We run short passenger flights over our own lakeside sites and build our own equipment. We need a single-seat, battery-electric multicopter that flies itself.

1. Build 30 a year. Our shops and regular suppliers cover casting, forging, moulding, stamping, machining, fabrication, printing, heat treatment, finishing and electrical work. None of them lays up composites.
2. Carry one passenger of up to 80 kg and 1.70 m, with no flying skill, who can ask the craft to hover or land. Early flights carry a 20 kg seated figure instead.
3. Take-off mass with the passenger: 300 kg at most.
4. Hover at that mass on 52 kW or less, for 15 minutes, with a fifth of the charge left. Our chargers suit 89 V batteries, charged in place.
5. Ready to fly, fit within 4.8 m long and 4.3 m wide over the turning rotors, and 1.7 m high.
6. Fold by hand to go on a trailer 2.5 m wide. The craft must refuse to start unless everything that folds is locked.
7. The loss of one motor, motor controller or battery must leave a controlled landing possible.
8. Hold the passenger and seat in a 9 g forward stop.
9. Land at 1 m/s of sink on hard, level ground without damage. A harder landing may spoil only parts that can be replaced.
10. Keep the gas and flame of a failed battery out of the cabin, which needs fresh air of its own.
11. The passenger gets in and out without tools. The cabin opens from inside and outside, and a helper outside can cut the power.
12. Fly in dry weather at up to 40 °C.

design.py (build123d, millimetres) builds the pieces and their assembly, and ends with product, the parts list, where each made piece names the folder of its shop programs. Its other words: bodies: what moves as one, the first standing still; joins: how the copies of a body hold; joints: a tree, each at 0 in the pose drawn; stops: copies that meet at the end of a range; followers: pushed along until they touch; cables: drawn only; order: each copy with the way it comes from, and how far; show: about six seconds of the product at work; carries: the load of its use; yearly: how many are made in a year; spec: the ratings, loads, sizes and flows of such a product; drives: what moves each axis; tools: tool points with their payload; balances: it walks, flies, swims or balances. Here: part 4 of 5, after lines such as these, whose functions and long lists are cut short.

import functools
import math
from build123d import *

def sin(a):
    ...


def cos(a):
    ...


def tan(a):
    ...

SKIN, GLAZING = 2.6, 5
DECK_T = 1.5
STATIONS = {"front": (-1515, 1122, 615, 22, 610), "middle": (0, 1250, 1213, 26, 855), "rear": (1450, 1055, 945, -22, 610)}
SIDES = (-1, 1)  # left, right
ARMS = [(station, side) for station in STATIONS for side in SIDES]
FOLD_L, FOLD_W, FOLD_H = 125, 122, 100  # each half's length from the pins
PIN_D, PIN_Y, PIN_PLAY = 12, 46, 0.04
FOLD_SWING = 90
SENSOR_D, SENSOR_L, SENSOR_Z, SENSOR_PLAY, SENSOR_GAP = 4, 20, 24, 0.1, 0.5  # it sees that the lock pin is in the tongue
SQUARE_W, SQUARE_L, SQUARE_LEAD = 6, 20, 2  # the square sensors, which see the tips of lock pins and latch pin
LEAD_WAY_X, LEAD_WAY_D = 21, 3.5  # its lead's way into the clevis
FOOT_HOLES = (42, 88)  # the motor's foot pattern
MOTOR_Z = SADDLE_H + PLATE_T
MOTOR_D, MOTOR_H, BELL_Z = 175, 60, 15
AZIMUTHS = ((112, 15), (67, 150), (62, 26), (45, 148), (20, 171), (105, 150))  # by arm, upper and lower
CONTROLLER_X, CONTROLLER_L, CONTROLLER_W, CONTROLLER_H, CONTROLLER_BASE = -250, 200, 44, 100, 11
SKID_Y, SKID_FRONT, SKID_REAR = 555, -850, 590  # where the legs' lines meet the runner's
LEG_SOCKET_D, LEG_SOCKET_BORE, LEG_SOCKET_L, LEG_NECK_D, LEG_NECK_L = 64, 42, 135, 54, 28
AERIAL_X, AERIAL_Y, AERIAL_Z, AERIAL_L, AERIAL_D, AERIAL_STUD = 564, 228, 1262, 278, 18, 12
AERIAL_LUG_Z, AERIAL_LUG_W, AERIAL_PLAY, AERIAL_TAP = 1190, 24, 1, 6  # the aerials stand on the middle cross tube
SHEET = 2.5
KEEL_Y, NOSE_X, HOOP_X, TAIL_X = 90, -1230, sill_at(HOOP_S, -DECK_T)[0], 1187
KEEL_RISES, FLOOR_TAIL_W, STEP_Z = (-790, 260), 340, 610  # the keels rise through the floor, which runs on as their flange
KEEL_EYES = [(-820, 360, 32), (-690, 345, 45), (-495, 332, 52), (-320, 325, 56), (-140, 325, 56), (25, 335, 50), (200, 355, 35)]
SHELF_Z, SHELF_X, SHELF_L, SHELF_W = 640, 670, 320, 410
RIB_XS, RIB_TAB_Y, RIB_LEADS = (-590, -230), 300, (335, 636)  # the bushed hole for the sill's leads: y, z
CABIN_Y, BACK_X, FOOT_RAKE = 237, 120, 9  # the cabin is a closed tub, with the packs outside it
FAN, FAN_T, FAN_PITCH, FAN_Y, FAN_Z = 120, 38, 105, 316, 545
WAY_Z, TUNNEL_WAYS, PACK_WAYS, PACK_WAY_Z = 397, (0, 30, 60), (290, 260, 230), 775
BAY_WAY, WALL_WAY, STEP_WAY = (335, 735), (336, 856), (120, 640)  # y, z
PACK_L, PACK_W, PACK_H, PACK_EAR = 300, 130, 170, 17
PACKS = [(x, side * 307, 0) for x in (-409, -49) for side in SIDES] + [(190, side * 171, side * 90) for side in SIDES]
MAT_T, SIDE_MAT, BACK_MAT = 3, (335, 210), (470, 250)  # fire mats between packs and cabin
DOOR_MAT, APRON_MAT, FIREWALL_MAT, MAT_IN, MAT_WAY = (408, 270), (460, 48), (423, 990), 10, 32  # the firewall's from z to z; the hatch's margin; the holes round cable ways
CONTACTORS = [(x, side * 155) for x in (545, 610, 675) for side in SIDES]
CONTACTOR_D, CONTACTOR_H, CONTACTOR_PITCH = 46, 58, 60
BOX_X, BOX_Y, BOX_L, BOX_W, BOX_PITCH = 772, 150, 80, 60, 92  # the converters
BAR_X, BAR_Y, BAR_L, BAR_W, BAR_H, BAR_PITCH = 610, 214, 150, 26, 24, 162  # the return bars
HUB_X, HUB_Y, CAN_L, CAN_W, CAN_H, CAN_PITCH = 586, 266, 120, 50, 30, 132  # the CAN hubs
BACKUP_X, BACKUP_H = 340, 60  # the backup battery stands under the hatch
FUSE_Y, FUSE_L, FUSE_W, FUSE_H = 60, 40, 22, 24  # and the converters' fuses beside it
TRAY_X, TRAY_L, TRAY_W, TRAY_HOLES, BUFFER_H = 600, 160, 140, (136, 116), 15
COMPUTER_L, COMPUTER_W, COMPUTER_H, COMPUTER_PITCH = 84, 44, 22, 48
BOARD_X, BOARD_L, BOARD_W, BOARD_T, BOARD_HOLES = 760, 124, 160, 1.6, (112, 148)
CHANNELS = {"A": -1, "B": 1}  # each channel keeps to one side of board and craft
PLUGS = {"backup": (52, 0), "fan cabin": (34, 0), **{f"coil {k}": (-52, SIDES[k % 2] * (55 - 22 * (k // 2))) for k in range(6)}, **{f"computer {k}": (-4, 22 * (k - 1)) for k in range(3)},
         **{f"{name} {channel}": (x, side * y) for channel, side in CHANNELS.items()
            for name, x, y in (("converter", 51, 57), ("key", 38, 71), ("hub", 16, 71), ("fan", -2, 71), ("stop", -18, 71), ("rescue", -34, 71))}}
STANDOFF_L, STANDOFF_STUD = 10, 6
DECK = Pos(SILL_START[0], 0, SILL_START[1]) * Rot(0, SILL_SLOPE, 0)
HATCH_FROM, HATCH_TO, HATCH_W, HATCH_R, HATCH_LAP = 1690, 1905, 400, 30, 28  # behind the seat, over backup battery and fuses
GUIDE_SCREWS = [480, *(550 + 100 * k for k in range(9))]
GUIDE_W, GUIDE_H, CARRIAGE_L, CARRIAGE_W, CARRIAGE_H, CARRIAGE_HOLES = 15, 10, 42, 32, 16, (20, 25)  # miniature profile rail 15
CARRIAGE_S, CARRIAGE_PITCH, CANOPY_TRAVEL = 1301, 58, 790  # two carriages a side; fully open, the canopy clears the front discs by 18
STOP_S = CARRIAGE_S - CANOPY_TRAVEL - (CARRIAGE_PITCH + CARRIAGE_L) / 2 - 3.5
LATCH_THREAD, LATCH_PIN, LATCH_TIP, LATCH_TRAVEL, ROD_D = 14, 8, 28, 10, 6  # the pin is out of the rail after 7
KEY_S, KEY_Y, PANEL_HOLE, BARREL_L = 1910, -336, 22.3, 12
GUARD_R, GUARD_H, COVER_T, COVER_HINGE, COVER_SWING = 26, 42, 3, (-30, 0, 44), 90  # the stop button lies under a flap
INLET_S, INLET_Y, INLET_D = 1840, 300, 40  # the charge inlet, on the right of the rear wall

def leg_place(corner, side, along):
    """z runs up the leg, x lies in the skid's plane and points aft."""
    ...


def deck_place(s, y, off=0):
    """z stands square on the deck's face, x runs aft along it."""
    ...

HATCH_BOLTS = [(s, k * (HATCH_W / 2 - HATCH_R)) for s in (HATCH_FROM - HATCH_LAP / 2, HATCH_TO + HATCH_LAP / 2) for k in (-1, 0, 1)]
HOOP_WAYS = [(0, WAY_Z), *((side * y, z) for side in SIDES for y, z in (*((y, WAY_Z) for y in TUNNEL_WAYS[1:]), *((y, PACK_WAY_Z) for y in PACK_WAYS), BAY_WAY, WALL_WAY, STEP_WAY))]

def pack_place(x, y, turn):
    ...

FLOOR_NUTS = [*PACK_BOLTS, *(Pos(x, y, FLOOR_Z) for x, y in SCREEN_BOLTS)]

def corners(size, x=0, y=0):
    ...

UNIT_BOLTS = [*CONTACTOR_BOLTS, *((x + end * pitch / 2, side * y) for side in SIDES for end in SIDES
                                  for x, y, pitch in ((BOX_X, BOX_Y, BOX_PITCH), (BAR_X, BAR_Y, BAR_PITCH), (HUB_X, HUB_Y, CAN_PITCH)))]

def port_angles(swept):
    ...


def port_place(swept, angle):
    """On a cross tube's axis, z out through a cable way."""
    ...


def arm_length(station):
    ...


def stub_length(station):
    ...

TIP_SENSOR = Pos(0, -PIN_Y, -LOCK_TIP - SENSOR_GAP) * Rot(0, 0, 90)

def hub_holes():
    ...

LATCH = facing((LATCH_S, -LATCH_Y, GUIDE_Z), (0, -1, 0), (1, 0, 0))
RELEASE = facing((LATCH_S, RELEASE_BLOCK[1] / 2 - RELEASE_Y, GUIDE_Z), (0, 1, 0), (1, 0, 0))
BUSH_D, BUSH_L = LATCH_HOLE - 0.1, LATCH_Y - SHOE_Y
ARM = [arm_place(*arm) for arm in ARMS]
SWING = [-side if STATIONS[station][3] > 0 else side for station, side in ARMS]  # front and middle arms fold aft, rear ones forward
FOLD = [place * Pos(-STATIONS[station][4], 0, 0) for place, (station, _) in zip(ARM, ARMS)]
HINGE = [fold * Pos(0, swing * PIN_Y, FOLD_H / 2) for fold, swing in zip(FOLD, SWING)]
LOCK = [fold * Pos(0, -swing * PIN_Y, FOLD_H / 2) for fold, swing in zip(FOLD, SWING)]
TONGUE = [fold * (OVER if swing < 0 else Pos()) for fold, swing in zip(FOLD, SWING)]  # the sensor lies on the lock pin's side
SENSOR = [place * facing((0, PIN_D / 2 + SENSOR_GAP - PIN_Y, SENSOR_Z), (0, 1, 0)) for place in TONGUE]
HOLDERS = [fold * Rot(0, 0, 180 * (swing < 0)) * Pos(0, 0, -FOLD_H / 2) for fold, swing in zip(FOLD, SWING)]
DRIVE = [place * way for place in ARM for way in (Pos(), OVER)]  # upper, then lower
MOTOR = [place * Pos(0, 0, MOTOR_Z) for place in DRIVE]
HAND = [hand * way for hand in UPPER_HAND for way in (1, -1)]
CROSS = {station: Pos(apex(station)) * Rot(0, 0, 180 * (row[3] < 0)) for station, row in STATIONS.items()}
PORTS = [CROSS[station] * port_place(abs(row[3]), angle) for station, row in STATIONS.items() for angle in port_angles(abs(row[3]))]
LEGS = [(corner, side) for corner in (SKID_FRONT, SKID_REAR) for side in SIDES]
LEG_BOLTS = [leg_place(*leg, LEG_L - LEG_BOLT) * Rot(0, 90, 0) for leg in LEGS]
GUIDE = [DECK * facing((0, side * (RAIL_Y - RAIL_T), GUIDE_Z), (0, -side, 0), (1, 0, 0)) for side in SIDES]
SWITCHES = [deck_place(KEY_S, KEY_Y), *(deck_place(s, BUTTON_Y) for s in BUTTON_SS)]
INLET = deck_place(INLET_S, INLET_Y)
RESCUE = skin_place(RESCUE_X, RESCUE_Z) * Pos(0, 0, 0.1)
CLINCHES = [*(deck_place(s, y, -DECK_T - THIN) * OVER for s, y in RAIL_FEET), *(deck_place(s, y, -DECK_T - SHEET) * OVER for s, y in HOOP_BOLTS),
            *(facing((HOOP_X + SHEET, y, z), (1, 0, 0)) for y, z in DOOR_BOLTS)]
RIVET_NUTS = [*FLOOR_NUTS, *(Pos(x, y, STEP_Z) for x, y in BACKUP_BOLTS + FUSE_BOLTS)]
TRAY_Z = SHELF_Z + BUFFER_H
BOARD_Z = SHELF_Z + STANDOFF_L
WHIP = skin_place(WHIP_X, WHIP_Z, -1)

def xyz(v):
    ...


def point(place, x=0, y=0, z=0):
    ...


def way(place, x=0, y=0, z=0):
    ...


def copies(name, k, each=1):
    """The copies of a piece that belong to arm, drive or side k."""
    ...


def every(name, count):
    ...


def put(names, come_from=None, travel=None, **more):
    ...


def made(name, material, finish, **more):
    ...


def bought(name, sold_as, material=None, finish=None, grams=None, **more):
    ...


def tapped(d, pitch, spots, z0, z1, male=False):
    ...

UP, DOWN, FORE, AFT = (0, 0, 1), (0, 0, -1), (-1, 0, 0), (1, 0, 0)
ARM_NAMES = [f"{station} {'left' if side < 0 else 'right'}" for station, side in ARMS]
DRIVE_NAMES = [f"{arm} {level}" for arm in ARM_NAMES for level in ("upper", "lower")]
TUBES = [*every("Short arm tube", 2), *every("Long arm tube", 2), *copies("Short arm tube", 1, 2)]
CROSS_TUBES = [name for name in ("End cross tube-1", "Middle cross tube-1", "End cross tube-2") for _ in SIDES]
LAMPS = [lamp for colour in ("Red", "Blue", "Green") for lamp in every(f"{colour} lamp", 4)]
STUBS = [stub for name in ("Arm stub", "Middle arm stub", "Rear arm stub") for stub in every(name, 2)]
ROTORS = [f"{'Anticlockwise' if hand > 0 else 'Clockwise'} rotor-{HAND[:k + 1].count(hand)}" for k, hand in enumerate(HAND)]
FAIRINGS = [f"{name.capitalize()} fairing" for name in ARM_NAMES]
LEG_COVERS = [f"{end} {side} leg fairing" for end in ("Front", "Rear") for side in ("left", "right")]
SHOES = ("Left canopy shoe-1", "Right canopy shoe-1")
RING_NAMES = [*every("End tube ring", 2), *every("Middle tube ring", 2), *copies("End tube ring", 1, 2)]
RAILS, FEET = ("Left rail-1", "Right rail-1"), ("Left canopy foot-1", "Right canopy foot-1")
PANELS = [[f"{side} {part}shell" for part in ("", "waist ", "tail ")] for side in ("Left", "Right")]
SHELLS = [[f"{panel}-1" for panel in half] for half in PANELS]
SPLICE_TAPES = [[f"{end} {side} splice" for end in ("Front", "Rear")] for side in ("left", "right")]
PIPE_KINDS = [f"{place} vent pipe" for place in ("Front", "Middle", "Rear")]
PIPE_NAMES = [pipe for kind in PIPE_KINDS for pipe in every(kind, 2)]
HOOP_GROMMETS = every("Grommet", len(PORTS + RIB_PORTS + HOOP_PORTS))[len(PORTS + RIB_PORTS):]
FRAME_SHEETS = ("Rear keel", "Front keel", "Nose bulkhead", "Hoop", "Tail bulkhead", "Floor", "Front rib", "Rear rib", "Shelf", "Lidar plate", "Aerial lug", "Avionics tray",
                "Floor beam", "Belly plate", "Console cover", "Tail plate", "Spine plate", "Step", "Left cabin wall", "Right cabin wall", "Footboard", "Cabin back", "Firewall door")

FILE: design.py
WALLS = ("Left cabin wall-1", "Right cabin wall-1")
TIES = ("Upper leg tie", "Lower leg tie")
# each channel's grams, the sheet that it sits on, and the panel that lies on it
EDGE_CHANNELS = {"Nose channel": (80, "Nose bulkhead", 0), "Hoop channel": (190, "Hoop", 1), "Crown channel": (50, "Hoop", 1), "Tail channel": (100, "Tail bulkhead", 2),
                 "Front rib channel": (25, "Front rib", 0), "Rear rib channel": (20, "Rear rib", 0)}
BLUE, BLACK = "#1e9be6 paint", "black"
MOTOR_UNIT = "brushless outrunner motor 175 x 60, 24S to 110 V, 38 rpm/V, 24 N m continuous, 45 N m peak, 3000 rpm"
CONTROLLER_UNIT = "motor controller 24S to 110 V, 120 A continuous, 200 A peak, with two isolated CAN ports, sensor input and position lamp, potted"
GUIDE_UNIT = "profile rail and carriages miniature 15, 920 long, rail tapped M4"
LATCH_UNIT = "spring latch plunger M14x1.5, bevelled pin 8 that can't turn, travel 10"
HEAD_UNIT, BUTTON_UNIT = "release head M10x1 for a Bowden cable, pushes 10 mm", "push button for a Bowden release cable, panel mount M22"
KEY_UNIT, STOP_UNIT = "master key switch, panel mount M22, 4 poles, 24 V 6 A", "latching mushroom stop button with guard and hinged flap, panel mount M22, 2 NC, 24 V 6 A"
RESCUE_UNIT, LAND_UNIT = "sealed rotary stop switch, panel mount M22, 2 NC, 24 V 6 A", "push button, panel mount M22, 2 NO, 24 V 1 A"
WHIP_UNIT = "whip aerial 2.4 GHz with knuckle, panel mount M12"
INLET_UNIT = "charge inlet 125 V, six pairs of 20 A, CAN and service loop, with cap, panel mount M40"
FAN_UNIT, SENSOR_UNIT = "axial fan 120 x 120 x 38, 12 V 9 W, 60 l/s", "inductive proximity sensor 6 x 6 x 20, top sensing, range 1.5, 5-30 V"
PANEL_THREAD, NUT_THREAD = tapped(22, 1.5, [(0, 0)], -1, -BARREL_L, True), tapped(22, 1.5, [(0, 0)], -DECK_T, -DECK_T - 11.5)
SCREWS = {"Leg bolt": "ISO4762 M8x65", "Leg nut": "ISO7040 M8", "Pack screw": "ISO4762 M6x20", "Seat screw": "ISO4762 M8x25", "Shelf screw": "ISO4762 M4x8",
          "Lidar screw": "ISO4762 M4x8", "Tray nut": "ISO10511 M4", "Board screw": "ISO4762 M3x6", "Hatch screw": "ISO7380 M4x12", "Guide screw": "ISO7380 M4x10",
          "Stop screw": "ISO4762 M4x8", "Deck screw": "ISO7380 M5x12", "Clinch nut": "CLINCH M5", "Carriage screw": "ISO4762 M3x12", "Hinge clip": "DIN6799 9",
          "Controller screw": "ISO4762 M5x20", "Clamp screw": "ISO4762 M6x30", "Ear screw": "ISO4762 M6x16", "Motor screw": "ISO4762 M6x16",
          "Saddle bolt": "ISO4762 M6x100", "Saddle nut": "ISO7040 M6", "Backup screw": "ISO4762 M6x20", "Carriage washer": "ISO7089 M3", "Release screw": "ISO7380 M5x12",
          "Root bolt": "ISO4762 M6x90", "Root nut": "ISO7040 M6", "Fan screw": "ISO4762 M4x50", "Fan nut": "ISO10511 M4", "Screen screw": "ISO4762 M6x20",
          "Cabin fan screw": "ISO4762 M4x50", "Cabin fan nut": "ISO10511 M4", "Door screw": "ISO7380 M5x12", "Fuse screw": "ISO4762 M6x20"}
BLACK_SCREWS = {"Sleeve bolt": "ISO4762 M6x90", "Sleeve nut": "ISO7040 M6", "Rotor screw": "ISO4762 M6x45", "Holder screw": "ISO4762 M4x30"}

pieces = {name: entry for piece in (
    *(made(name, "aluminium 5052-H32", "aluminium") for name in FRAME_SHEETS),
    *(made(name, "aluminium 6061-T6", "aluminium") for name in ("End cross tube", "Middle cross tube", "End tube ring", "Middle tube ring", "Leg web", "Leg socket", "Leg collar", "Seat bar",
                                                               *TIES, "Saddle", "Motor plate", "Controller collar", "Rotor spacer")),
    *(made(name, "ABS V0", BLUE) for half in PANELS for name in half),
    *(made(name, "PA12", BLUE) for name in (*FAIRINGS, *LEG_COVERS)),
    *(made(name, "PA12", "black plastic") for name in ("Left canopy foot", "Right canopy foot", "Left canopy shoe", "Right canopy shoe", "Canopy handle", "Cabin duct", "Sensor holder")),
    *(made(name, "stainless steel 304", "stainless steel") for name in PIPE_KINDS),
    *(made(name, "aluminium 5052-H32", "#2f7fe0 paint") for name in ("Left rail", "Right rail")),
    *(made(name, "aluminium 7075-T6", BLACK) for name in ("Fold clevis", "Fold tongue")),
    *(made(name, "aluminium 6061-T6", BLACK) for name in ("Rotor cap", "Latch bush", "Canopy angle", "Release block")),
    made("Skid", "alloy steel 42CrMo4", "black paint"),
    made("Hinge pin", "alloy steel 42CrMo4", "zinc steel"),
    *(made(name, "aluminium 6061-T6", BLUE) for name in ("Deck", "Hatch")),
    made("Well apron", "aluminium 5052-H32", "black paint"),
    made("Canopy brake", "felt", "black felt"),
    made("Canopy", "acrylic", "clear"),
    made("Interlock board", "FR4", "green"),
    *(bought(name, size) for name, size in SCREWS.items()),
    *(bought(name, size, finish="blackened steel") for name, size in BLACK_SCREWS.items()),
    # The tubes' outer ply is glass, which keeps the carbon off the aluminium
    *(bought(name, f"roll-wrapped carbon tube 70 x 65 x {length:.0f}, glass outer ply, cross-drilled", "carbon fibre", "#26282b plastic", round(0.82 * length))
      for name, length in (("Arm stub", stub_length("front")), ("Middle arm stub", stub_length("middle")), ("Rear arm stub", stub_length("rear")),
                           ("Short arm tube", arm_length("front")), ("Long arm tube", arm_length("middle")))),
    *(bought(name, "edge channel 12 x 10 for sheet 2.5, cut to length", "rubber CR", "black rubber", grams) for name, (grams, *_) in EDGE_CHANNELS.items()),
    bought("Seam tape", "glass-fibre tape 50 wide, laid in epoxy", "glass fibre", "#d9dcc8 plastic", 190, flexible=True),
    *(bought(name, "glass-fibre tape 50 wide, laid in epoxy", "glass fibre", "#d9dcc8 plastic", grams, flexible=True) for half in SPLICE_TAPES for name, grams in zip(half, (25, 45))),
    *(bought(name, f"silica fire mat {size[0]} x {size[1]} x {MAT_T}, to 1000 C", "felt", "#d8d4c8 felt", round(size[0] * size[1] * MAT_T * 0.00015))
      for name, size in (("Side fire mat", SIDE_MAT), ("Back fire mat", BACK_MAT), ("Door fire mat", DOOR_MAT), ("Apron fire mat", APRON_MAT),
                         ("Hatch fire mat", (HATCH_TO - HATCH_FROM - 2 * MAT_IN, HATCH_W - 2 * MAT_IN)))),
    bought("Firewall mat", f"silica fire mat {MAT_T} thick, to 1000 C, cut to shape", "felt", "#d8d4c8 felt", 110),
    bought("Vent grommet", "pipe grommet for a 32 pipe in a 38 hole, flame-retardant", "silicone", "black rubber", 9),
    bought("Canopy seal", "hollow sponge seal 22 x 7, slip-coated, closes with 15 N a metre, cut to length", "foam", "black rubber", 55),
    bought("Sill seal", "hollow sponge seal 18 x 5.5, slip-coated, closes with 15 N a metre, cut to length", "foam", "#1e9be6 rubber", 120),
    bought("Leg bush", "polyurethane bush for a 40 tube in a 56 bore, 45 long, 80 Shore A", "TPU", "black rubber", 65),
    bought("Deck grommet", "cable grommet for an 8 hole, 5 bore", "rubber EPDM", "black rubber", 0.4),
    bought("Floor plug", "blanking grommet for a 90 hole, flame-retardant", "silicone", "black rubber", 25),
    # The lock pin's lanyard hangs from the sleeve bolt, and is left off
    bought("Lock pin", "ball lock pin 12 x 100, round handle, with lanyard, stainless, 62 kN double shear", "stainless steel 304", "blackened steel", 120),
    bought("Lock sensor", "inductive proximity sensor, smooth barrel 4 x 20, flush, range 1, 5-30 V", "stainless steel 304", "stainless steel", 1.5),
    *(bought(name, SENSOR_UNIT, "PBT", "black plastic", 2) for name in ("Tip sensor", "Canopy switch")),
    bought("Canopy pin", "ball lock pin 6 x 30, round handle, stainless, 16 kN double shear", "stainless steel 304", "red plastic", 15),
    bought("Motor stator", MOTOR_UNIT, "aluminium and electrical steel", BLACK, 1250, threads=tapped(6, 1, corners(FOOT_HOLES), 0, 10)),
    bought("Motor winding", MOTOR_UNIT, "copper", "copper", 650),
    bought("Motor bearing", MOTOR_UNIT, "bearing steel", "ground steel", 80),
    bought("Motor bell", MOTOR_UNIT, "aluminium, steel and magnets", BLACK, 950, threads=tapped(6, 1, hub_holes(), MOTOR_H, MOTOR_H - 12)),
    *(bought(f"{hand} rotor", f"carbon propeller 55 x 20 inch, {hand.lower()}", "carbon fibre", "#74777b plastic", 480) for hand in ("Anticlockwise", "Clockwise")),
    bought("Controller", CONTROLLER_UNIT, "aluminium", BLACK, 820),
    *(bought(f"{colour} lamp", CONTROLLER_UNIT, "PC", f"{code} plastic", 15) for colour, code in (("Red", "#ff3b4a"), ("Blue", "#2a3cff"), ("Green", "#19e08c"))),
    bought("Battery pack", "lithium battery pack 24S 89 V 35 Ah, 20 milliohm, 350 A peak, with fuse, latching service isolator, management board, thermistors, insulation monitor and a switched socket for charge and CAN, in a sealed fire-resistant case with a burst disc underneath", "aluminium", "dark grey paint", 12500),
    bought("Rivet nut", "blind rivet nut M6, flat head, sheet 0.5-3, steel", "zinc steel", "zinc steel", 4.3, threads=tapped(6, 1, [(0, 0)], -7.5, -14)),
    bought("Grommet", "cable bushing for a 25 hole, 23 bore, nylon", "PA6", "black plastic", 1),
    bought("Contactor", "sealed DC contactor 250 A, 400 A for 60 s, 450 V, with precharge, coil 12 V 0.15 A", "PBT", "black plastic", 300),
    bought("Converter", "isolated DC converter 60-110 V to 14.2 V 10 A, with remote on/off", "aluminium", "aluminium", 260),
    bought("Converter fuse", "covered fuse holder with a fuse 125 V DC 5 A, 20 kA", "PA6", "black plastic", 35),
    bought("CAN hub", "CAN hub, 14 isolated ports that each shut off on a fault, fused sensor supplies, 4 switch inputs, 1 output, 12 V 4 W", "aluminium", BLACK, 190),
    *(bought(name, FAN_UNIT, "PBT", "black plastic", 220) for name in ("Fan", "Cabin fan")),
    bought("Charge inlet", INLET_UNIT, "PA6", "#1e9be6 plastic", 110, threads=tapped(INLET_D, 1.5, [(0, 0)], -1, -15, True)),
    bought("Inlet nut", INLET_UNIT, "PA6", "grey plastic", 6, threads=tapped(INLET_D, 1.5, [(0, 0)], 0, -6)),
    bought("Rescue switch", RESCUE_UNIT, "PA6", "red plastic", 16, threads=PANEL_THREAD),
    bought("Rescue contacts", RESCUE_UNIT, "PA6", "grey plastic", 32, threads=NUT_THREAD),
    bought("Land button", LAND_UNIT, "PA6", "green plastic", 20, threads=PANEL_THREAD),
    bought("Land contacts", LAND_UNIT, "PA6", "grey plastic", 32, threads=NUT_THREAD),
    bought("Return bar", "covered busbar 400 A, three M8 studs", "PA6 over a tinned bar", "black plastic", 230),
    bought("Standoff", "hex spacer M3 x 10, male and female, 5.5 across flats", "brass C360", "nickel", 2,
           threads=tapped(3, 0.5, [(0, 0)], 0, -STANDOFF_STUD, True) + tapped(3, 0.5, [(0, 0)], STANDOFF_L, STANDOFF_L - STANDOFF_STUD)),
    bought("Anchor nut", "bonded anchor nut M4, self-locking", "stainless steel 304", "stainless steel", 3, threads=tapped(4, 0.7, [(0, 0)], 0, 7)),
    bought("Backup battery", "lithium iron phosphate battery 12 V 3 Ah with protection and thermistor", "ABS", "#20324e plastic", 380),
    bought("Flight computer", "flight computer with inertial unit, barometer, satellite receiver and radio, 12 V 5 W, two CAN ports", "aluminium", "#e07a1e paint", 90),
    bought("Tray damper", "silicone gel mount 15 x 15 M4, two studs 10 mm, for 0.1 to 0.2 kg each, 1.4 N/mm", "steel with silicone gel", "black", 8, threads=tapped(4, 0.7, [(0, 0)], 0, -10, True) + tapped(4, 0.7, [(0, 0)], BUFFER_H, BUFFER_H + 10, True)),
    bought("Lidar", "lidar altimeter 12 V 1 W, CAN", "aluminium", BLACK, 90),
    bought("Aerial", "rod aerial for satellite position and data link", "glass fibre", "black plastic", 70, threads=tapped(AERIAL_TAP, 1, [(0, 0)], AERIAL_LUG_Z - AERIAL_Z, AERIAL_LUG_Z - AERIAL_Z - 8, True)),
    bought("Whip aerial", WHIP_UNIT, "ABS", "black plastic", 15, threads=tapped(AERIAL_STUD, 1, [(0, 0)], -0.5, -12, True)),
    bought("Whip nut", WHIP_UNIT, "brass C360", "nickel", 3.5, threads=tapped(AERIAL_STUD, 1, [(0, 0)], 0, -4)),
    bought("Guide rail", GUIDE_UNIT, "bearing steel", "ground steel", 975, threads=tapped(4, 0.7, [(s, 0) for s in (STOP_S, *GUIDE_SCREWS)], 0, GUIDE_H)),
    bought("Carriage", GUIDE_UNIT, "bearing steel", "ground steel", 59, threads=tapped(3, 0.5, corners(CARRIAGE_HOLES), CARRIAGE_H, CARRIAGE_H - 4)),
    bought("Latch body", LATCH_UNIT, "zinc steel", "zinc steel", 22, threads=tapped(LATCH_THREAD, 1.5, [(0, 0)], -1, -BUSH_L, True)),
    bought("Latch knob", LATCH_UNIT, "steel pin with a PA6 knob", "black plastic", 24),
    bought("Key switch", KEY_UNIT, "PA6", "black plastic", 36, threads=PANEL_THREAD),
    bought("Key contacts", KEY_UNIT, "PA6", "grey plastic", 23, threads=NUT_THREAD),
    bought("Stop button", STOP_UNIT, "PA6", "red plastic", 28, threads=PANEL_THREAD),
    bought("Stop cover", STOP_UNIT, "PC", "yellow plastic", 8),
    bought("Stop contacts", STOP_UNIT, "PA6", "grey plastic", 32, threads=NUT_THREAD),
    bought("Release head", HEAD_UNIT, "zinc steel", "zinc steel", 22, threads=tapped(10, 1, [(0, 0)], 0, -22, True)),
    bought("Release rod", HEAD_UNIT, "acetal (POM)", "black plastic", 1.2),
    bought("Release button", BUTTON_UNIT, "PA6", "yellow plastic", 20, threads=PANEL_THREAD),
    bought("Release nut", BUTTON_UNIT, "PA6", "grey plastic", 25, threads=NUT_THREAD),
    bought("Screen", "touch display 10 inch on its pedestal, 12 V 8 W, CAN", "aluminium", "#4a4d52 plastic", 1150),
    bought("Seat", "composite bucket seat, upholstered, bottom mount, with harness", "glass fibre", "#c4222e plastic", 6000),  # the straps are left off
    bought("Figure frame", "humanoid figure, seated", "aluminium", "black plastic", 14000, prop=True),
    bought("Figure armour", "humanoid figure, seated", "ABS", "#58b0ee plastic", 6000, prop=True),
) for name, entry in piece.items()}

bodies = {"frame": ["Rear keel-1"],
          "canopy": ["Canopy-1", *FEET, *SHOES, *every("Canopy angle", 2), *every("Canopy brake", 2), *every("Carriage", 4), *every("Carriage washer", 16), *every("Carriage screw", 16),
                     "Latch bush-1", "Latch body-1", "Canopy handle-1", *every("Canopy pin", 4)],
          "latch": ["Latch knob-1"],
          "release": ["Release rod-1"],
          "stop flap": ["Stop cover-1"]}
joints = [{"name": "canopy", "type": "slide", "on": "frame", "moves": "canopy", "at": point(GUIDE[0], CARRIAGE_S, 0, GUIDE_H / 2), "axis": way(DECK, -1),
           "range": [0, CANOPY_TRAVEL], "after": {"release": LATCH_TRAVEL}, "holds_by": ["Canopy brake-1", RAILS[0]]},
          {"name": "latch", "type": "slide", "on": "canopy", "moves": "latch", "at": point(DECK * LATCH), "axis": [0, -1, 0], "range": [0, LATCH_TRAVEL]},
          # The button's Bowden cable drives this rod; from outside, the latch is pulled by its knob.
          {"name": "release", "type": "slide", "on": "frame", "moves": "release", "at": point(DECK * RELEASE), "axis": [0, -1, 0], "range": [0, LATCH_TRAVEL]},
          {"name": "stop flap", "type": "hinge", "on": "frame", "moves": "stop flap", "at": point(SWITCHES[1], *COVER_HINGE), "axis": [0, -1, 0], "range": [0, COVER_SWING], "holds_by": "hand"}]
followers = [{"joint": "latch", "between": ["Latch knob-1", "Release rod-1", RAILS[0]], "toward": -1}]  # the plunger's own spring
stops = [{"joint": "canopy", "at": 0, "between": ["Canopy-1", "Canopy seal-1"]}, {"joint": "canopy", "at": CANOPY_TRAVEL, "between": ["Carriage-1", "Stop screw-1"]},
         *({"joint": "stop flap", "at": angle, "between": ["Stop cover-1", "Stop button-1"]} for angle in (0, COVER_SWING))]
drives = []
STOW = {"front": 0, "middle": 102, "rear": 22}  # a stowed rotor's angle to its arm


def stowed(k):
    """Before arm k folds, the rotors of its side are turned out of each other's way."""
    turns = {}
    for n, (station, side) in enumerate(ARMS):
        if side == ARMS[k][1]:
            for level, azimuth in enumerate(AZIMUTHS[n]):
                turns[DRIVE_NAMES[2 * n + level]] = HAND[2 * n + level] * (side * (90 + STATIONS[station][3]) + STOW[station] * SWING[n] - azimuth) % 180
    return turns


for k, arm in enumerate(ARM_NAMES):
    bodies[f"{arm} arm"] = [f"Fold tongue-{k + 1}", f"Lock sensor-{k + 1}", TUBES[k], f"Sleeve bolt-{2 * k + 2}", f"Sleeve nut-{2 * k + 2}", *LAMPS[2 * k:2 * k + 2],
                            *(name for piece, each in (("Controller collar", 2), ("Controller", 2), ("Controller screw", 4), ("Saddle", 2), ("Clamp screw", 4), ("Saddle bolt", 1), ("Saddle nut", 1), ("Motor plate", 2), ("Ear screw", 8),
                                                       ("Motor screw", 8), ("Motor stator", 2), ("Motor winding", 2), ("Motor bearing", 4)) for name in copies(piece, k, each))]
    bodies[f"{arm} lock"] = copies("Lock pin", k)
    # The lock pin is held by its balls until its button is pressed, then taken away before the arm folds
    joints += [{"name": f"{arm} lock", "type": "slide", "on": "frame", "moves": f"{arm} lock", "at": point(LOCK[k]), "axis": UP, "range": [0, 3 * FOLD_H], "loose": True},
               {"name": f"{arm} fold", "type": "hinge", "on": "frame", "moves": f"{arm} arm", "at": point(HINGE[k], z=-FOLD_H / 2), "axis": [0, 0, SWING[k]], "range": [0, FOLD_SWING],
                "after": stowed(k)}]
    stops += [{"joint": f"{arm} fold", "at": angle, "between": [f"Fold tongue-{k + 1}", f"Fold clevis-{k + 1}"]} for angle in (0, FOLD_SWING)]
for k, drive in enumerate(DRIVE_NAMES):
    bodies[f"{drive} rotor"] = [f"Motor bell-{k + 1}", f"Rotor spacer-{k + 1}", ROTORS[k], f"Rotor cap-{k + 1}", *copies("Rotor screw", k, 4)]
    joints.append({"name": drive, "type": "hinge", "on": f"{ARM_NAMES[k // 2]} arm", "moves": f"{drive} rotor", "at": point(MOTOR[k], z=26), "axis": [0, 0, HAND[k]]})
    drives.append({"joint": drive, "by": [f"Motor stator-{k + 1}", f"Motor bell-{k + 1}"], "rated": 24, "peak": 45, "speed": 18000})

# The frame is TIG welded; what is glued is bonded with epoxy, the glazing, seals and edge channels with polyurethane, the flight computers with foam tape.
# Keels, floor and closing plates are a box from nose to tail, and carry all loads; the skin carries only itself.
# Deck and hatch lie on dry silicone gaskets, on the skin's edge and on the tub, so that the cabin shares no air with the packs.
# Cabin air: belly holes, duct, fan, floor grille, the holes behind the headrest, the hoop's top, over the shelf, and out under the tail.
# Pack air: belly holes under the nose, the two bay fans, along the packs, and out through the belly ahead of the firewall. The vent pipes are sealed in the skin with fire-stop.
# Every screw in a tapped hole is set with medium threadlocker; every nut locks itself.
welds = [*((f"Rear keel-{n}", other) for n in (1, 2) for other in ("Middle cross tube-1", "End cross tube-2", "Shelf-1", "Hoop-1", "Tail bulkhead-1", "Tail plate-1", "Spine plate-1")),
         *((f"Front keel-{n}", other) for n in (1, 2) for other in ("Hoop-1", *every("Leg web", 4), "End cross tube-1", "Nose bulkhead-1", "Lidar plate-1", "Floor-1",
                                                                    *every("Floor beam", 3), *every("Seat bar", 2), "Belly plate-1", "Console cover-1", "Step-1")),
         *((ring, other) for k, ring in enumerate(RING_NAMES) for other in (CROSS_TUBES[k], f"{'Front' if k < 2 else 'Rear'} keel-{k % 2 + 1}")), ("Floor-1", "Hoop-1"), ("Step-1", "Hoop-1"),
         *((collar, other) for n in range(4) for collar in copies("Leg collar", n, 2) for other in (f"Leg socket-{n + 1}", *copies("Leg web", n // 2, 2))),
         *((f"{tie}-{n + 1}", other) for k, tie in enumerate(TIES) for n in range(2) for other in (*copies("Leg web", n, 2), *every("Front keel", 2), *copies("Leg collar", n, 4)[k::2])),
         *((other, "Floor-1") for other in (*every("Front rib", 2), *every("Rear rib", 2), *every("Floor beam", 3), *WALLS, "Cabin back-1", "Footboard-1")),
         *((wall, other) for n, wall in enumerate(WALLS) for other in (f"Front rib-{n + 1}", f"Rear rib-{n + 1}", "Cabin back-1", "Footboard-1")), ("Footboard-1", "Console cover-1"),
         *((lug, "Middle cross tube-1") for lug in every("Aerial lug", 2)), ("Well apron-1", "Deck-1")]
RING_CHANNELS, RIB_CHANNELS = list(EDGE_CHANNELS)[:4], list(EDGE_CHANNELS)[4:]
bonds = [("Latch bush-1", "Canopy-1"), *((pad, "Canopy-1") for pad in (*FEET, *SHOES, "Canopy handle-1")),
         ("Latch bush-1", SHOES[0]), *zip(every("Canopy brake", 2), every("Canopy angle", 2)), ("Canopy switch-1", RAILS[0]),
         *((other, "Deck-1") for other in ("Canopy seal-1", "Sill seal-1", *every("Anchor nut", 6))),
         *((f"{name}-1", other) for name in RING_CHANNELS for other in (f"{EDGE_CHANNELS[name][1]}-1", *(half[EDGE_CHANNELS[name][2]] for half in SHELLS))),
         *((f"{name}-{n + 1}", other) for name in RIB_CHANNELS for n, half in enumerate(SHELLS) for other in (f"{EDGE_CHANNELS[name][1]}-{n + 1}", half[EDGE_CHANNELS[name][2]])),
         *(("Seam tape-1", panel) for half in SHELLS for panel in half),
         *((f"{tape}-1", panel) for half, tapes in zip(SHELLS, SPLICE_TAPES) for k, tape in enumerate(tapes) for panel in half[k:k + 2]),
         *((f"{cover}-1", SHELLS[n % 2][n // 2]) for covers in (FAIRINGS, LEG_COVERS) for n, cover in enumerate(covers)),
         *((mat, WALLS[n % 2]) for n, mat in enumerate(every("Side fire mat", 4))), ("Back fire mat-1", "Cabin back-1"),
         ("Firewall mat-1", "Hoop-1"), ("Door fire mat-1", "Firewall door-1"), ("Hatch fire mat-1", "Hatch-1"), *((mat, "Well apron-1") for mat in every("Apron fire mat", 2)),
         *((grommet, "Hoop-1") for grommet in HOOP_GROMMETS), *zip(every("Tip sensor", 6), every("Sensor holder", 6)),
         *((grommet, CROSS_TUBES[n // 2]) for n, grommet in enumerate(every("Grommet", 12))), *zip(copies("Grommet", 6, 2), every("Front rib", 2)),
         *((computer, "Avionics tray-1") for computer in every("Flight computer", 3)),
         *(pair for k in range(6) for pair in ((STUBS[k], CROSS_TUBES[k]), (STUBS[k], f"Fold clevis-{k + 1}"), (TUBES[k], f"Fold tongue-{k + 1}"), (f"Lock sensor-{k + 1}", f"Fold tongue-{k + 1}"),
                                               *((collar, TUBES[k]) for collar in copies("Controller collar", k, 2))))]
CLINCHED = {WALLS[0]: copies("Clinch nut", 0, 4), WALLS[1]: copies("Clinch nut", 1, 4), "Hoop-1": copies("Clinch nut", 1, 8)}
joins = [*([a, b, "weld"] for a, b in welds), *([a, b, "glue"] for a, b in bonds),
         *([nut, "Floor-1" if n < len(FLOOR_NUTS) else "Step-1", "crimp"] for n, nut in enumerate(every("Rivet nut", len(RIVET_NUTS)))),
         *([nut, sheet, "press"] for sheet, nuts in CLINCHED.items() for nut in nuts), *([f"Leg bush-{n}", f"Leg socket-{n}", "press"] for n in range(1, 5)),
         *([f"Saddle-{k + 1}", TUBES[k // 2], "clamp"] for k in range(12)),
         *([f"Hinge clip-{k}", f"Hinge pin-{k}", "snap"] for k in range(1, 7)), ["Floor plug-1", "Floor-1", "snap"], *([grommet, "Deck-1", "snap"] for grommet in every("Deck grommet", 2)),
         *(join for pipe, grommet in zip(PIPE_NAMES, every("Vent grommet", 6)) for join in ([grommet, "Floor-1", "snap"], [pipe, grommet, "press"])),
         *([pin, FEET[n // 2], "snap"] for n, pin in enumerate(every("Canopy pin", 4))), ["Figure frame-1", "Seat-1", "rests"]]

NORMAL = way(DECK, z=1)
rings = lambda *arms: [put([RING_NAMES[k]], way(ARM[k], 1), 300) for k in arms]
spliced = lambda n: [put(SHELLS[n][:1]), *(step for tape, panel in zip(SPLICE_TAPES[n], SHELLS[n][1:]) for step in (put([f"{tape}-1"], (0, -SIDES[n], 0), 450), put([panel], (0, SIDES[n], 0), 450)))]
# from a cable way out through the console's port, or through a window of the keel
to_port = (lambda y: [[0, 0, 62], [-110, -y, 0], [0, 0, 400]], lambda y: [[110, 0, -150], [0, 600, 0]], lambda y: [[-120, 0, 0], [0, 600, 0]])
order = [
    *({"group": name, "steps": [put([sheet]), put(CLINCHED[sheet], way(CLINCHES[first], z=1), 10)]} for name, sheet, first in zip(("left wall", "right wall", "hoop"), CLINCHED, (0, 4, 8))),
    put(["Rear keel-1"]), put(["Shelf-1"], (0, 1, 0), 400), put(["Rear keel-2"], (0, 1, 0), 220), put(["Tail plate-1"], DOWN, 30), put(["Spine plate-1"], UP, 30),
    put(["Middle cross tube-1"], FORE, 260), put(["End cross tube-2"], AFT, 260), *rings(2, 3, 4, 5), put(every("Aerial lug", 2), AFT, 40), put(["@hoop"], FORE, 30), put(["Tail bulkhead-1"], AFT, 30),
    put(every("Front keel", 2), FORE, 30), put(["Lidar plate-1"], DOWN, 40), put(["Belly plate-1"], DOWN, 30), put(every("Floor beam", 3) + every("Seat bar", 2), UP, 110), put(["Floor-1"], UP, 60),
    put(["End cross tube-1"], FORE, 260), *rings(0, 1),
    *({"group": f"socket {n + 1}", "steps": [put([f"Leg socket-{n + 1}"]), put(copies("Leg collar", n, 2), way(leg_place(*leg, 0), z=1), LEG_SOCKET_L)]} for n, leg in enumerate(LEGS)),
    put(every("Leg web", 4), (0, 1, 0), 320), *(put(every(tie, 2), (0, 1, 0), 320) for tie in reversed(TIES)), *(put([f"@socket {n + 1}"], (0, side, 0), 160) for n, (_, side) in enumerate(LEGS)),
    put(["Nose bulkhead-1"], FORE, 30), put(["Console cover-1", "Step-1", *every("Front rib", 2), *every("Rear rib", 2), "Cabin back-1"], UP, 30),
    put(["@left wall"], (0, 1, 0), 60), put(["@right wall"], (0, -1, 0), 60), put(["Footboard-1"], UP, 320),
    *(put([f"Grommet-{n + 1}"], path=[xyz(Vector(way(place, z=1)) * 12), *to_port[n // 4](place.position.Y)]) for n, place in enumerate(PORTS)),
    *(put([grommet], path=[[-12, 0, 0], [-230, -y, -42], [0, 600, 0]] if z == WAY_Z else [[-200, 0, 0], [0, 0, 900]]) for grommet, (y, z) in zip(HOOP_GROMMETS, HOOP_WAYS)),
    *(put([f"Leg bush-{n + 1}"], way(leg_place(*leg, 0), z=-1), 50) for n, leg in enumerate(LEGS)),
    put([*(f"{name}-1" for name in RING_CHANNELS), *(copy for name in RIB_CHANNELS for copy in every(name, 2))], in_place="wound"),
    put(every("Rivet nut", len(RIVET_NUTS)), UP, 30), put(every("Standoff", 4), UP, 20), put(["Lidar-1"], UP, 220), put(every("Lidar screw", 2), UP, 20), put(["Floor plug-1", *every("Vent grommet", 6)], UP, 20),
    *(put(every("Side fire mat", 4)[n::2], (0, side, 0), 200) for n, side in enumerate(SIDES)), put(["Back fire mat-1"], AFT, 30), put(["Firewall mat-1"], FORE, 20),
    put(every("Cabin fan screw", 4), UP, 60), put(["Cabin fan-1"], DOWN, 200), put(["Cabin duct-1"], DOWN, 200), put(every("Cabin fan nut", 4), DOWN, 200),
    *(put([grommet], path=[[-12, 0, 0], [0, side * 400, 0]]) for grommet, side in zip(copies("Grommet", 6, 2), SIDES)),
    *(put(copies(name, n, each), path=[[reach, 0, 0], [0, side * 400, 0]]) for n, side in enumerate(SIDES) for name, each, reach in (("Fan", 1, -30), ("Fan screw", 4, -55), ("Fan nut", 4, 15))),
    put([*every("Contactor", 6), *every("Return bar", 2), *every("Converter", 2), *every("CAN hub", 2), *every("Tray damper", 4), "Interlock board-1"], UP, 60),
    *(put([f"Shelf screw-{n + 1}" for n, (_, y) in enumerate(UNIT_BOLTS) if y * side > 0], path=[[0, 0, 90], [0, side * 400, 0]]) for side in SIDES),

    put(every("Board screw", 4), path=[[0, 0, 110], [0, 500, 0]]), *(put(names, path=[[0, 0, 110], [0, 600, 0]]) for names in (["Avionics tray-1"], every("Tray nut", 4) + every("Flight computer", 3))),
    put(["Firewall door-1"], FORE, 30), put(every("Door screw", 6), FORE, 20), put(["Door fire mat-1"], FORE, 20),
    {"group": "left half", "steps": [*spliced(0), put(["Seam tape-1"], (0, 1, 0), 30), put(["Whip aerial-1"], way(WHIP, z=1), 30), put(["Whip nut-1"], way(WHIP, z=-1), 20)]},
    {"group": "right half", "steps": [*spliced(1), put(["Rescue switch-1"], way(RESCUE, z=1), 20), put(["Rescue contacts-1"], way(RESCUE, z=-1), 20)]},
    put(["@left half"], (0, -1, 0), 480), put(["@right half"], (0, 1, 0), 480), put(PIPE_NAMES, DOWN, 200),
    *(put([stub], way(place, 1), 150) for stub, place in zip(STUBS, ARM)), put(every("Root bolt", 6), UP, 100),
    *(put([f"Root nut-{k + 1}"], path=[[0, 0, -12], xyz(Vector(way(place, 1)) * 300)]) for k, place in enumerate(ARM)),
    *(put([f"{cover}-1"], way(place, 1), 330) for cover, place in zip(FAIRINGS, ARM)),
    *(put([f"{cover}-1"], way(leg_place(*leg, 0), z=-1), 90) for cover, leg in zip(LEG_COVERS, LEGS)),
    *(put([f"Skid-{n + 1}"], way(leg_place(SKID_FRONT, side, 0), z=-1), 400) for n, side in enumerate(SIDES)),
    *(put([f"{name}-{n + 1}"], path=[xyz(Vector(way(place, z=end)) * travel), *onward[n // 2]]) for n, (place, (_, side)) in enumerate(zip(LEG_BOLTS, LEGS))
      for name, end, travel, onward in (("Leg bolt", 1, 67, ([[0, side * 20, 15], [15, side * 75, 0], [0, 0, 900]], [[0, 0, 150], [-400, 0, 0], [0, 0, 900]])), ("Leg nut", -1, 18, ([[-20, 0, 0], [0, 0, 900]], [[-100, 0, 0], [0, 0, 1000]])))),
    *(put([f"Battery pack-{n + 1}"], path=[[0, 0, 50], [0, side * 33, 0], [0, 0, 300]]) for n, side in enumerate(SIDES)),
    put(every("Battery pack", 6)[2:], UP, 300),
    *(put(copies("Pack screw", n, 2), path=[[0, 0, 30], [0, 0, 1000]]) for n in range(6)),
    put(every("Aerial", 2), UP, 100),
    *({"group": f"rail {n + 1}", "steps": [put([RAILS[n]]), put([f"Guide rail-{n + 1}", *copies("Carriage", n, 2)], (0, -side, 0), 50),
                                           put(copies("Guide screw", n, len(GUIDE_SCREWS)), (0, side, 0), 15), put([f"Stop screw-{n + 1}"], (0, -side, 0), 15)]} for n, side in enumerate(SIDES)),
    {"group": "deck", "steps": [put(["Deck-1"]), put(["Well apron-1"], DOWN, 30), put(["Apron fire mat-1"], DOWN, 30), put(["Apron fire mat-2"], AFT, 30), put(["@rail 1"], NORMAL, 30), put(["Canopy switch-1"], (0, 1, 0), 40),
                                put(["Stop button-1", "Stop cover-1", "Release button-1", "Land button-1", "Release block-1", *every("Deck grommet", 2)], NORMAL, 30),
                                put([*every("Release screw", 2), "Stop contacts-1", "Release nut-1", "Land contacts-1"], way(DECK, z=-1), 20),
                                put(["Release head-1", "Release rod-1"], (0, 1, 0), 40),
                                *(put(copies("Anchor nut", row, 3), way(deck_place(*HATCH_BOLTS[3 * row]), z=-1), 20) for row in (0, 1)),
                                put(["Key switch-1"], way(SWITCHES[0], z=1), 30), put(["Key contacts-1"], way(SWITCHES[0], z=-1), 20),
                                put(["Charge inlet-1"], way(INLET, z=1), 50), put(["Inlet nut-1"], way(INLET, z=-1), 50),
                                put(["Canopy seal-1"], FORE, 30), put(["Sill seal-1"], (-0.5, 0, 0.85), 30)]},
    put(["@deck"], (-0.5, 0, 0.85), 300), put(["@rail 2"], NORMAL, 30), put(every("Deck screw", 8), NORMAL, 20), put(copies("Deck screw", 4, 2), FORE, 20),
    put(["Screen-1"], UP, 400), put(every("Screen screw", 2), path=[[0, 0, 30], [-70, 0, 0], [0, 0, 1000]]),
    *(put(names, path=[[0, 0, 150], [-300, 0, 300], [0, 0, 700]]) for names in (["Backup battery-1", *every("Converter fuse", 2)], every("Backup screw", 2) + every("Fuse screw", 4))),
    {"group": "hatch", "steps": [put(["Hatch-1"]), put(["Hatch fire mat-1"], way(deck_place((HATCH_FROM + HATCH_TO) / 2, 0), z=-1), 20)]},
    put(["@hatch"], (-0.6, 0, 0.8), 40), *(put(copies("Hatch screw", row, 3), way(deck_place(*HATCH_BOLTS[3 * row]), z=1), 20) for row in (0, 1)),
    *({"group": f"angle {n + 1}", "steps": [put([f"Canopy angle-{n + 1}"]), put([f"Canopy brake-{n + 1}"], way(DECK, z=-1), 20),
                                            put([FEET[n]], way(DECK, -1), 120), put(copies("Canopy pin", n, 2), NORMAL, 40)]} for n in (0, 1)),
    *(put([f"@angle {n}"], NORMAL, 80) for n in (1, 2)),
    *(put(copies(name, n, 8), path=[[0, -side * 16, 0], [0, 0, 900]]) for name in ("Carriage washer", "Carriage screw") for n, side in enumerate(SIDES)),
    put(["Seat-1"], UP, 400), put(every("Seat screw", 4), UP, 120),
    put(["Figure frame-1", "Figure armour-1"], UP, 400),
    {"group": "canopy", "steps": [put(["Canopy-1"]), *(put([shoe], (0, -side, 0), 40) for shoe, side in zip(SHOES, SIDES)), put(["Canopy handle-1", "Latch bush-1"], (0, -1, 0), 30)]},
    put(["@canopy"], (-0.6, 0, 0.8), 900), put(["Latch body-1", "Latch knob-1"], (0, -1, 0), 35),
]
for k, place in enumerate(ARM):
    out = way(place, 1)
    order += [{"group": f"tongue {k + 1}", "steps": [put([f"Fold tongue-{k + 1}"]), put([f"Lock sensor-{k + 1}"], way(SENSOR[k], z=-1), 50)]},
              {"group": f"holder {k + 1}", "steps": [put([f"Sensor holder-{k + 1}"]), put([f"Tip sensor-{k + 1}"], way(HOLDERS[k], y=1), 30)]},
              put([f"Fold clevis-{k + 1}"], out, 110), put([f"@holder {k + 1}"], DOWN, 30), put(copies("Holder screw", k, 2), DOWN, 40), put([f"@tongue {k + 1}"], out, 40), put([TUBES[k]], out, 150),
              put([f"Controller collar-{2 * k + 1}"], out, 400), put([f"Controller collar-{2 * k + 2}"], out, 240)]
    for n in (2 * k, 2 * k + 1):
        order += [put([f"Controller-{n + 1}", LAMPS[n]], way(DRIVE[n], y=1), 30), put(copies("Controller screw", n, 2), way(DRIVE[n], y=1), 60)]
order += [put(every("Hinge pin", 6) + every("Lock pin", 6) + every("Sleeve bolt", 12), UP, 120), *(put(copies("Sleeve nut", k, 2), path=[[0, 0, -15], [0, side * 1500, -200]]) for k, (_, side) in enumerate(ARMS)),
          *(put([f"Hinge clip-{k + 1}"], way(place, -1), 20) for k, place in enumerate(ARM))]
level_of = lambda name, level, each=1: [copy for k in range(level, 12, 2) for copy in copies(name, k, each)]
order += [put(level_of(name, level, each), out, 45) for name, each in (("Saddle", 1), ("Clamp screw", 2)) for level, out in enumerate((UP, DOWN))]
order += [put(every("Saddle bolt", 6), UP, 110), put(every("Saddle nut", 6), DOWN, 40)]
for k, place in enumerate(MOTOR):
    order += [{"group": f"motor {k + 1}", "steps": [put([f"Motor stator-{k + 1}", f"Motor winding-{k + 1}", *copies("Motor bearing", k, 2), f"Motor bell-{k + 1}"]),
                                                    put([f"Motor plate-{k + 1}"], way(place, z=-1), 20), put(copies("Motor screw", k, 4), way(place, z=-1), 40)]},
              put([f"@motor {k + 1}"], way(place, z=1), 40)]
order += [put([name for n in (2 * k, 2 * k + 1) for name in copies("Ear screw", 2 * n + end, 2)], way(place, 2 * end - 1), 25) for k, place in enumerate(ARM) for end in (0, 1)]
for level, out in enumerate((UP, DOWN)):
    order += [put(level_of("Rotor spacer", level), out, 20), put(ROTORS[level::2], out, 40), put(level_of("Rotor cap", level), out, 20), put(level_of("Rotor screw", level, 4), out, 55)]

# Rails: six of 89 V (101 V charged), each from one pack through its fuse, a twin 25 mm2 cable and its contactor to two controllers on opposite arms
#   (110 A in hover, 320 A briefly). The minus cores meet on the two return bars, which are linked. Each pack is charged, and reports its cells, through a lead to the inlet.
#   For service, a plug in the inlet opens the latching isolator in every pack, which leaves all leads dead before the deck comes off.
#   Two of 14.2 V 10 A, channels A and B, each from its own converter; this takes its plus through a fuse from a rear pack, ahead of its contactor, and its minus from a return bar, and the key turns it on.
#   The backup battery only stands by, behind a fuse and an ideal diode for each channel. While the key is on, each converter charges it with 0.2 A through a diode, 3.3 ohm and a fuse.
# Each motor: a twin 16 mm2 cable from its contactor to its controller, and a sleeve of three 10 mm2 phase leads from there.
#   The controllers find the rotors' angle from the windings, and brake them electrically; the lamps are theirs.
# Commands: every arm and every flight computer has a CAN lead to each of the two hubs, whose ports are isolated, so that a pinched lead costs one port of one hub.
#   Screen, lidar, canopy switch and the packs' data each end on a fused port of a hub, the land button on both; it has the craft hover, and land if it is pressed again.
#   A fold counts as locked when the sensor in its tongue sees the pin's shank, and the one under the clevis sees its tip; they end on the upper and the lower controller. The canopy switch sees the latch pin in the rail.
#   The computers arm the motors only with the canopy latched, all six folds locked, both stop loops whole and the inlet empty. On the ground they stop the rotors if the canopy is unlatched or the radio stop's signal ends. In flight that signal does nothing, and the rest only warn. The aerials' coaxial leads end on the computers.
# Stop loops: each channel runs through its own pole of the key switch, the rescue switch and the stop button, and holds all six contactors in through a diode each.
#   On the ground any of the three opens both loops and cuts every drive; one broken loop cuts none. While the computers vote "airborne", each hub's output bridges its pole of the stop button, which then has the craft land.
#   The button's leads have fire sleeves, a fuse and a diode each: A runs between the keels, B along the right bay. Each coil, computer, hub and fan has a fuse of its own.
# Each arm's cables are tied at the root, cross the fold on the hinge's side in a chafe sleeve, and draw the 70 mm that it needs from two coils in the tube, which give 85.
#   Their plugs, lugs, ties and sleeves are left off
PACK_D, POWER_D, RETURN_D, PHASE_D, SIGNAL_D, CAN_D, CHARGE_D, STOP_D = 21, 17, 10, 15, 5, 4, 10, 6
POWER_LANE, CAN_LANE, TIP_LANE = (18, 9.5, 1.25), (8, 23, 1.2), (13, 23, 1.15)  # across a fold: toward the hinge, above or below the axis, and how far the coils open out
COIL_FROM, COIL_PITCH, COIL_TURNS = 130, 160, 2
TUNNEL_Z, EYE_X = 378, KEEL_EYES[0][0]
cables = []


def cable(d, *route, finish="black rubber"):
    """Straight runs between the route's corners, with round bends; a corner is a point on the frame, or (body, point)."""
    stops = [(s[0], Vector(s[1])) if isinstance(s[0], str) else ("frame", Vector(s)) for s in route]
    runs = [b - a for (_, a), (_, b) in zip(stops, stops[1:])]
    through = [[stops[0][0], xyz(stops[0][1]), xyz(runs[0].normalized())]]
    for (body, p), a, b in zip(stops[1:], runs, runs[1:]):
        cut = min(max(3.3 * d * tan(a.get_angle(b) / 2), d), 0.49 * a.length, 0.49 * b.length)
        through += [[body, xyz(p + run.normalized() * reach), xyz(run.normalized())] for run, reach in ((a, -cut), (b, cut))]
    cables.append({"d": d, "finish": finish, "through": [*through, [stops[-1][0], xyz(stops[-1][1]), xyz(runs[-1].normalized())]]})


def round_coils(k, level, lane):
    """From just outside arm k's fold round the coils."""
    arm, y, z = f"{ARM_NAMES[k]} arm", SWING[k] * lane[0], level * lane[1]
    coil = [point(FOLD[k] * Rot(60 * n - 30, 0, 0), COIL_FROM + COIL_PITCH * (n - 0.5) / 6, lane[2] * y, lane[2] * z) for n in range(1, 6 * COIL_TURNS + 1)]
    return [(arm, p) for p in (point(FOLD[k], 105, y, z), *coil, point(FOLD[k], COIL_FROM + COIL_PITCH * COIL_TURNS + 20, y, z))]


def out_along_arm(k, outer, port_z, lane):
    """From between the keels into arm k's cross tube, through the fold, and round the coils."""
    station, side = ARMS[k]
    swept = STATIONS[station][3]
    way_in = CROSS[station] * port_place(abs(swept), port_angles(abs(swept))[2 + outer] * side * (1 if swept > 0 else -1))
    level = -1 if outer else 1
    lift = lambda p: (p[0], p[1], p[2] + level * port_z)
    y, z = SWING[k] * lane[0], level * lane[1]
    return [lift(point(way_in, z=120)), lift(point(way_in, z=-13)), point(ARM[k], 150 - STATIONS[station][1] / cos(swept), y, z), point(FOLD[k], -130, y, z), *round_coils(k, level, lane)]


def through_hoop(side, hole, y=0, z=0, behind=35, ahead=35):
    """Forward through one of the firewall's ways, y and z off its middle."""
    return [(HOOP_X + reach, side * (hole[0] + y), hole[1] + z) for reach in (behind, -ahead)]


def tunnel(y, z, power=False):
    """From over the shelf's front edge down, forward through the firewall z off its way's middle, and on under the floor."""
    down = [(HOOP_X + 45, y, 735), (HOOP_X + 45, y, 630)] if power else [(HOOP_X + 26 - z / 2, y, 735)]
    return [*down, *through_hoop(1, (y, WAY_Z), 0, z, 72 if power else 26 - z / 2), (300, y, TUNNEL_Z + z)]


def to_station(k, outer, channel=0):
    """From over the shelf to arm k's cross tube; a CAN lead has a channel."""
    station, side = ARMS[k]
    y, z = side * TUNNEL_WAYS[1 + outer], 8.7 if channel else -2.5
    if station == "front":
        return [*tunnel(y, z, not channel), (-950, y, TUNNEL_Z + z)]
    y = side * (36 + 3 * channel if channel else 54 if outer else 18)
    return [(740, y, 900), (800, y, 1100)] if station == "middle" else [(700, y, 860), (720, y, 1010), (830, y, 1030)]


def from_hub(side, port):
    """From one of a hub's ports round the front of the contactors, and in through the keel."""
    x, y, z = HUB_X - 50 + 14 * (port // 2), side * (HUB_Y - 10 + 20 * (port % 2)), 690 + 4 * port
    return [(x, y, SHELF_Z + CAN_H), (x, y, z), (502, side * 235, z), (502, side * 70, z)]


def side_bay(side, lane):
    """Through the firewall, forward over the packs, and through the rear rib."""
    return [*through_hoop(side, BAY_WAY, 6 * cos(72 * lane), 6 * sin(72 * lane)), (300, side * 368, 635 + 6 * lane), (BACK_X, side * 368, 630 + 6 * lane),
            (RIB_XS[1] + 130, side * 386, 600 + 6 * lane), (RIB_XS[1] - 30, side * 386, 600 + 6 * lane)]


CONTACTOR_OF = [0, 1, 3, 2, 4, 5, 4, 5, 3, 2, 0, 1]  # by drive
TERMINAL_Z, COMPUTER_Z, BOX_Z = SHELF_Z + CONTACTOR_H + 10, TRAY_Z + SHEET + COMPUTER_H - 8, SHELF_Z + 28
LEADS_X = CONTROLLER_X + CONTROLLER_L / 2
plug = lambda name, z=BOARD_Z + BOARD_T + 9: (BOARD_X + PLUGS[name][0], PLUGS[name][1], z)
from_board = lambda name, z: [plug(name), plug(name, z)]
rib_hole = lambda side, y, z: [(RIB_XS[0] + 25, side * (RIB_LEADS[0] + y), RIB_LEADS[1] + z), (RIB_XS[0] - 25, side * (RIB_LEADS[0] + y), RIB_LEADS[1] + z)]
under = lambda switch, y=0: [point(switch, 0, y, -62), point(switch, 0, y, -DECK_T - 42)]
for n, c in enumerate(CONTACTOR_OF):
    k, (x, y), arm = n // 2, CONTACTORS[c], f"{ARM_NAMES[n // 2]} arm"
    outer, rise, channel = n % 2, 60 + 18 * (n % 4), SIDES[n % 2]
    lane, switched = 54 if outer else 18, (x, math.copysign(abs(y) - 11, y))
    on = lambda *p: (arm, point(DRIVE[n], *p))
    cable(POWER_D, (*switched, TERMINAL_Z), (*switched, TERMINAL_Z + rise), (x - 10, ARMS[k][1] * lane, TERMINAL_Z + rise), *to_station(k, outer),
          *out_along_arm(k, outer, -2.7, POWER_LANE), on(-50, 14, 0), on(92, 14, 0), on(92, 104, -6), on(-20, 104, -14), on(-90, 66, -18), on(LEADS_X, 66, -18))
    cable(PHASE_D, on(LEADS_X, 66, 24), on(-95, 66, 24), on(-66, 30, 42), on(-63, 22, MOTOR_Z + 6))
    cable(CAN_D, *from_hub(channel, k), *to_station(k, outer, channel), *out_along_arm(k, outer, 8.5, CAN_LANE),
          on(-50, 10, 20), on(62, 10, 20), on(62, 72, 24), on(-60, 72, 24), on(-100, 76, 4), on(LEADS_X, 76, 4))
    cable(CAN_D, *((arm, point(ARM[k], CONTROLLER_X + 6 * channel, y, z)) for y, z in ((66, -CONTROLLER_H / 2), (66, -72), (-66, -72), (-66, -CONTROLLER_H / 2))))
for k, arm in enumerate(f"{name} arm" for name in ARM_NAMES):
    on = lambda *p: (arm, point(ARM[k], *p))
    cable(3, *((arm, place) for place in (point(SENSOR[k], z=SENSOR_L), point(TONGUE[k], 0, -8, SENSOR_Z), point(TONGUE[k], 110, -7, 4))),
          on(-150, 0, 0), on(-50, 7, 26), on(62, 7, 26), on(62, 72, 30), on(-60, 78, 30), on(-100, 80, 10), on(LEADS_X, 80, 10))
    tip = HOLDERS[k] * TIP_SENSOR * Pos(0, 0, -SQUARE_W / 2)
    cable(SQUARE_LEAD, point(tip, SQUARE_L - SQUARE_W / 2), point(tip, PIN_Y - 10), point(FOLD[k], -LEAD_WAY_X, 0, -FOLD_H / 2 - 14), point(FOLD[k], -LEAD_WAY_X, 0, -25), *round_coils(k, -1, TIP_LANE),
          on(-50, -7, -26), on(62, -7, -26), on(62, -72, -30), on(-60, -78, -30), on(-100, -80, -10), on(LEADS_X, -80, -10))
for c, (spot, (x, y)) in enumerate(zip(PACKS, CONTACTORS)):
    side, socket = SIDES[c % 2], point(pack_place(*spot), PACK_L / 2 - 45, 0, PACK_H + 12)
    lane = side * (300, 335, 0)[c // 2]
    start = [(socket[0] + (18 if c < 4 else 22), socket[1], socket[2]), *([(-200, lane + side * 40, 606), (90, lane + side * 40, 634)] if c < 2 else [(105, socket[1], 604), (150, socket[1], 632)] if c < 4 else [])]
    outer = side * (abs(y) + 11)
    cable(PACK_D, *start, (310, side * PACK_WAYS[c // 2], 645), *reversed(through_hoop(side, (PACK_WAYS[c // 2], PACK_WAY_Z), behind=x - HOOP_X - 5, ahead=45)),
          (x, outer, (870, 815, 800)[c // 2]), (x, outer, TERMINAL_Z), finish="orange rubber")
    for fork, stud in ((11, 12), (-11, -12)):  # the minus cores leave the twin cables above the contactor's terminals
        bar = (BAR_X + 0.7 * (x - BAR_X) + stud, side * BAR_Y)
        cable(RETURN_D, (x, y + side * fork, TERMINAL_Z + 28), (x + 2.5 * stud, y + side * fork, TERMINAL_Z + 15), (*bar, TERMINAL_Z + 5), (*bar, SHELF_Z + BAR_H))
    cable(4, *from_board(f"coil {c}", 700), (690, side * 75, 705), (x + 32, side * 105, 700), (x + 32, y, 680), (x + CONTACTOR_D / 2 - 2, y, 680))
    at, lane = point(pack_place(*spot), PACK_L / 2 - 85, 0, PACK_H + 10), side * (260 + 12 * (c // 2))
    start = [(at[0], at[1] - side * 15, at[2]), (at[0], lane, at[2]), (BACK_X + 20, lane, 635)] if c < 4 else [(at[0] + 15, at[1], at[2]), (260, at[1], at[2])]
    pin = INLET * Rot(0, 0, 60 * c)
    cable(CHARGE_D, *start, (290 + 12 * c, side * 200, 715), (390, 240 + 10 * c, 745), point(pin, 12, 0, -85), point(pin, 12, 0, -39.5), finish="orange rubber")
cable(RETURN_D, *((x, side * y, z) for side in SIDES for x, y, z in [(BAR_X - 68, BAR_Y, SHELF_Z + BAR_H), (BAR_X - 68, BAR_Y, 715), (515, BAR_Y - 10, 770), (515, BAR_Y - 10, 890)][::-side]))
for (channel, side), spot in zip(CHANNELS.items(), PACKS[4:]):
    hop = lambda a, b, z: [a, (*a[:2], z), (*b[:2], z), b]
    fuse = lambda end, z=STEP_Z + FUSE_H: (BACKUP_X + 12 * end, side * FUSE_Y, z)
    tap = lambda out: point(pack_place(*spot), PACK_L / 2 - 59, -side * out, PACK_H + 12)
    cable(SIGNAL_D, tap(22), tap(90), (300, side * 130, 660), fuse(-1, 660), fuse(-1), finish="orange rubber")
    cable(SIGNAL_D, fuse(1), fuse(1, 660), *reversed(through_hoop(side, STEP_WAY, 5, 0, 15)), (510, side * 108, 658), (715, side * 108, 658), (740, side * 125, 700),
          (BOX_X - 14, side * (BOX_Y + 15), 700), (BOX_X - 14, side * (BOX_Y + 15), BOX_Z), finish="orange rubber")
    cable(SIGNAL_D, *hop((BAR_X + 68, side * BAR_Y, SHELF_Z + BAR_H), (BOX_X + 8, side * (BOX_Y + 15), BOX_Z), 725))
    cable(SIGNAL_D, *hop((BOX_X + 28, side * BOX_Y, BOX_Z), plug(f"converter {channel}"), 700))
    cable(SIGNAL_D, *from_board(f"hub {channel}", 735), (700, side * 250, 735), (HUB_X + 50, side * HUB_Y, 715), (HUB_X + 50, side * HUB_Y, SHELF_Z + CAN_H))
    cable(SIGNAL_D, *from_board(f"key {channel}", 745), (700, 6 * side - 40, 830), (620, 6 * side - 250, WALL_WAY[1]), *through_hoop(-1, WALL_WAY, -6 * side, 0, 30, 15), *under(SWITCHES[0], 6 * side))
    cable(4, *from_board(f"fan {channel}", 745), (700, side * 290, 745), *side_bay(side, 4), (-480, side * 372, 622), *rib_hole(side, 5, -4), (RIB_XS[0] - 32, side * FAN_Y, 628),
          (RIB_XS[0] - 32, side * FAN_Y, FAN_Z + FAN / 2))
    cable(SIGNAL_D, *from_board(f"rescue {channel}", 765 + 4 * side), (725, 215, 765 + 4 * side), *(point(RESCUE, 0, 6 * side, z) for z in (-75, DECK_T - SKIN - 44)))
    stop = [(560, -30, 755), *tunnel(0, -6), (EYE_X + 120, 0, TUNNEL_Z - 6), (EYE_X, 0, 350), (EYE_X, 180, 358), (-800, 270, 430), (-760, 320, 600), *reversed(rib_hole(1, -4, -5))]
    cable(STOP_D, *from_board(f"stop {channel}", 755), *(stop if side < 0 else [(700, 298, 755), *side_bay(1, 0), (-500, 380, 606)]), *under(SWITCHES[1], 6 * side))
    cable(4, *from_hub(side, 9)[:2 if side > 0 else 4], *[(502, 235, 726)] * (side < 0), *side_bay(1, 2.5 + side / 2), (-380, 380, 614), *under(SWITCHES[3], 6 * side))
    for k in range(3):
        x = TRAY_X + (k - 1) * COMPUTER_PITCH + 12
        cable(CAN_D, *from_hub(side, 6 + k), (x, side * 32, 714 + 4 * k), (x, side * 32, COMPUTER_Z))
for k in range(3):
    x = TRAY_X + (k - 1) * COMPUTER_PITCH
    cable(SIGNAL_D, *from_board(f"computer {k}", 706 - 6 * k), (x, 32, 706 - 6 * k), (x, 32, COMPUTER_Z))
for side in SIDES:
    x = TRAY_X + side * COMPUTER_PITCH
    cable(3, (AERIAL_X, side * AERIAL_Y, AERIAL_LUG_Z - 8), (AERIAL_X, side * AERIAL_Y, 1140), (600, side * 180, 1080), (560, side * 130, 900), (x - 30, -32, 860), (x, -32, 720), (x, -32, COMPUTER_Z))
cable(3, point(WHIP, z=-12), point(WHIP, z=-50), (620, -140, 860), (TRAY_X, -32, 830), (TRAY_X, -32, COMPUTER_Z))
cable(SIGNAL_D, *from_board("backup", 725), (700, -100, 725), (520, -100, 670), *through_hoop(-1, STEP_WAY, -5, 0, 18, 20), (410, -60, 700), (BACKUP_X + 20, 0, 700), (BACKUP_X + 20, 0, STEP_Z + BACKUP_H))
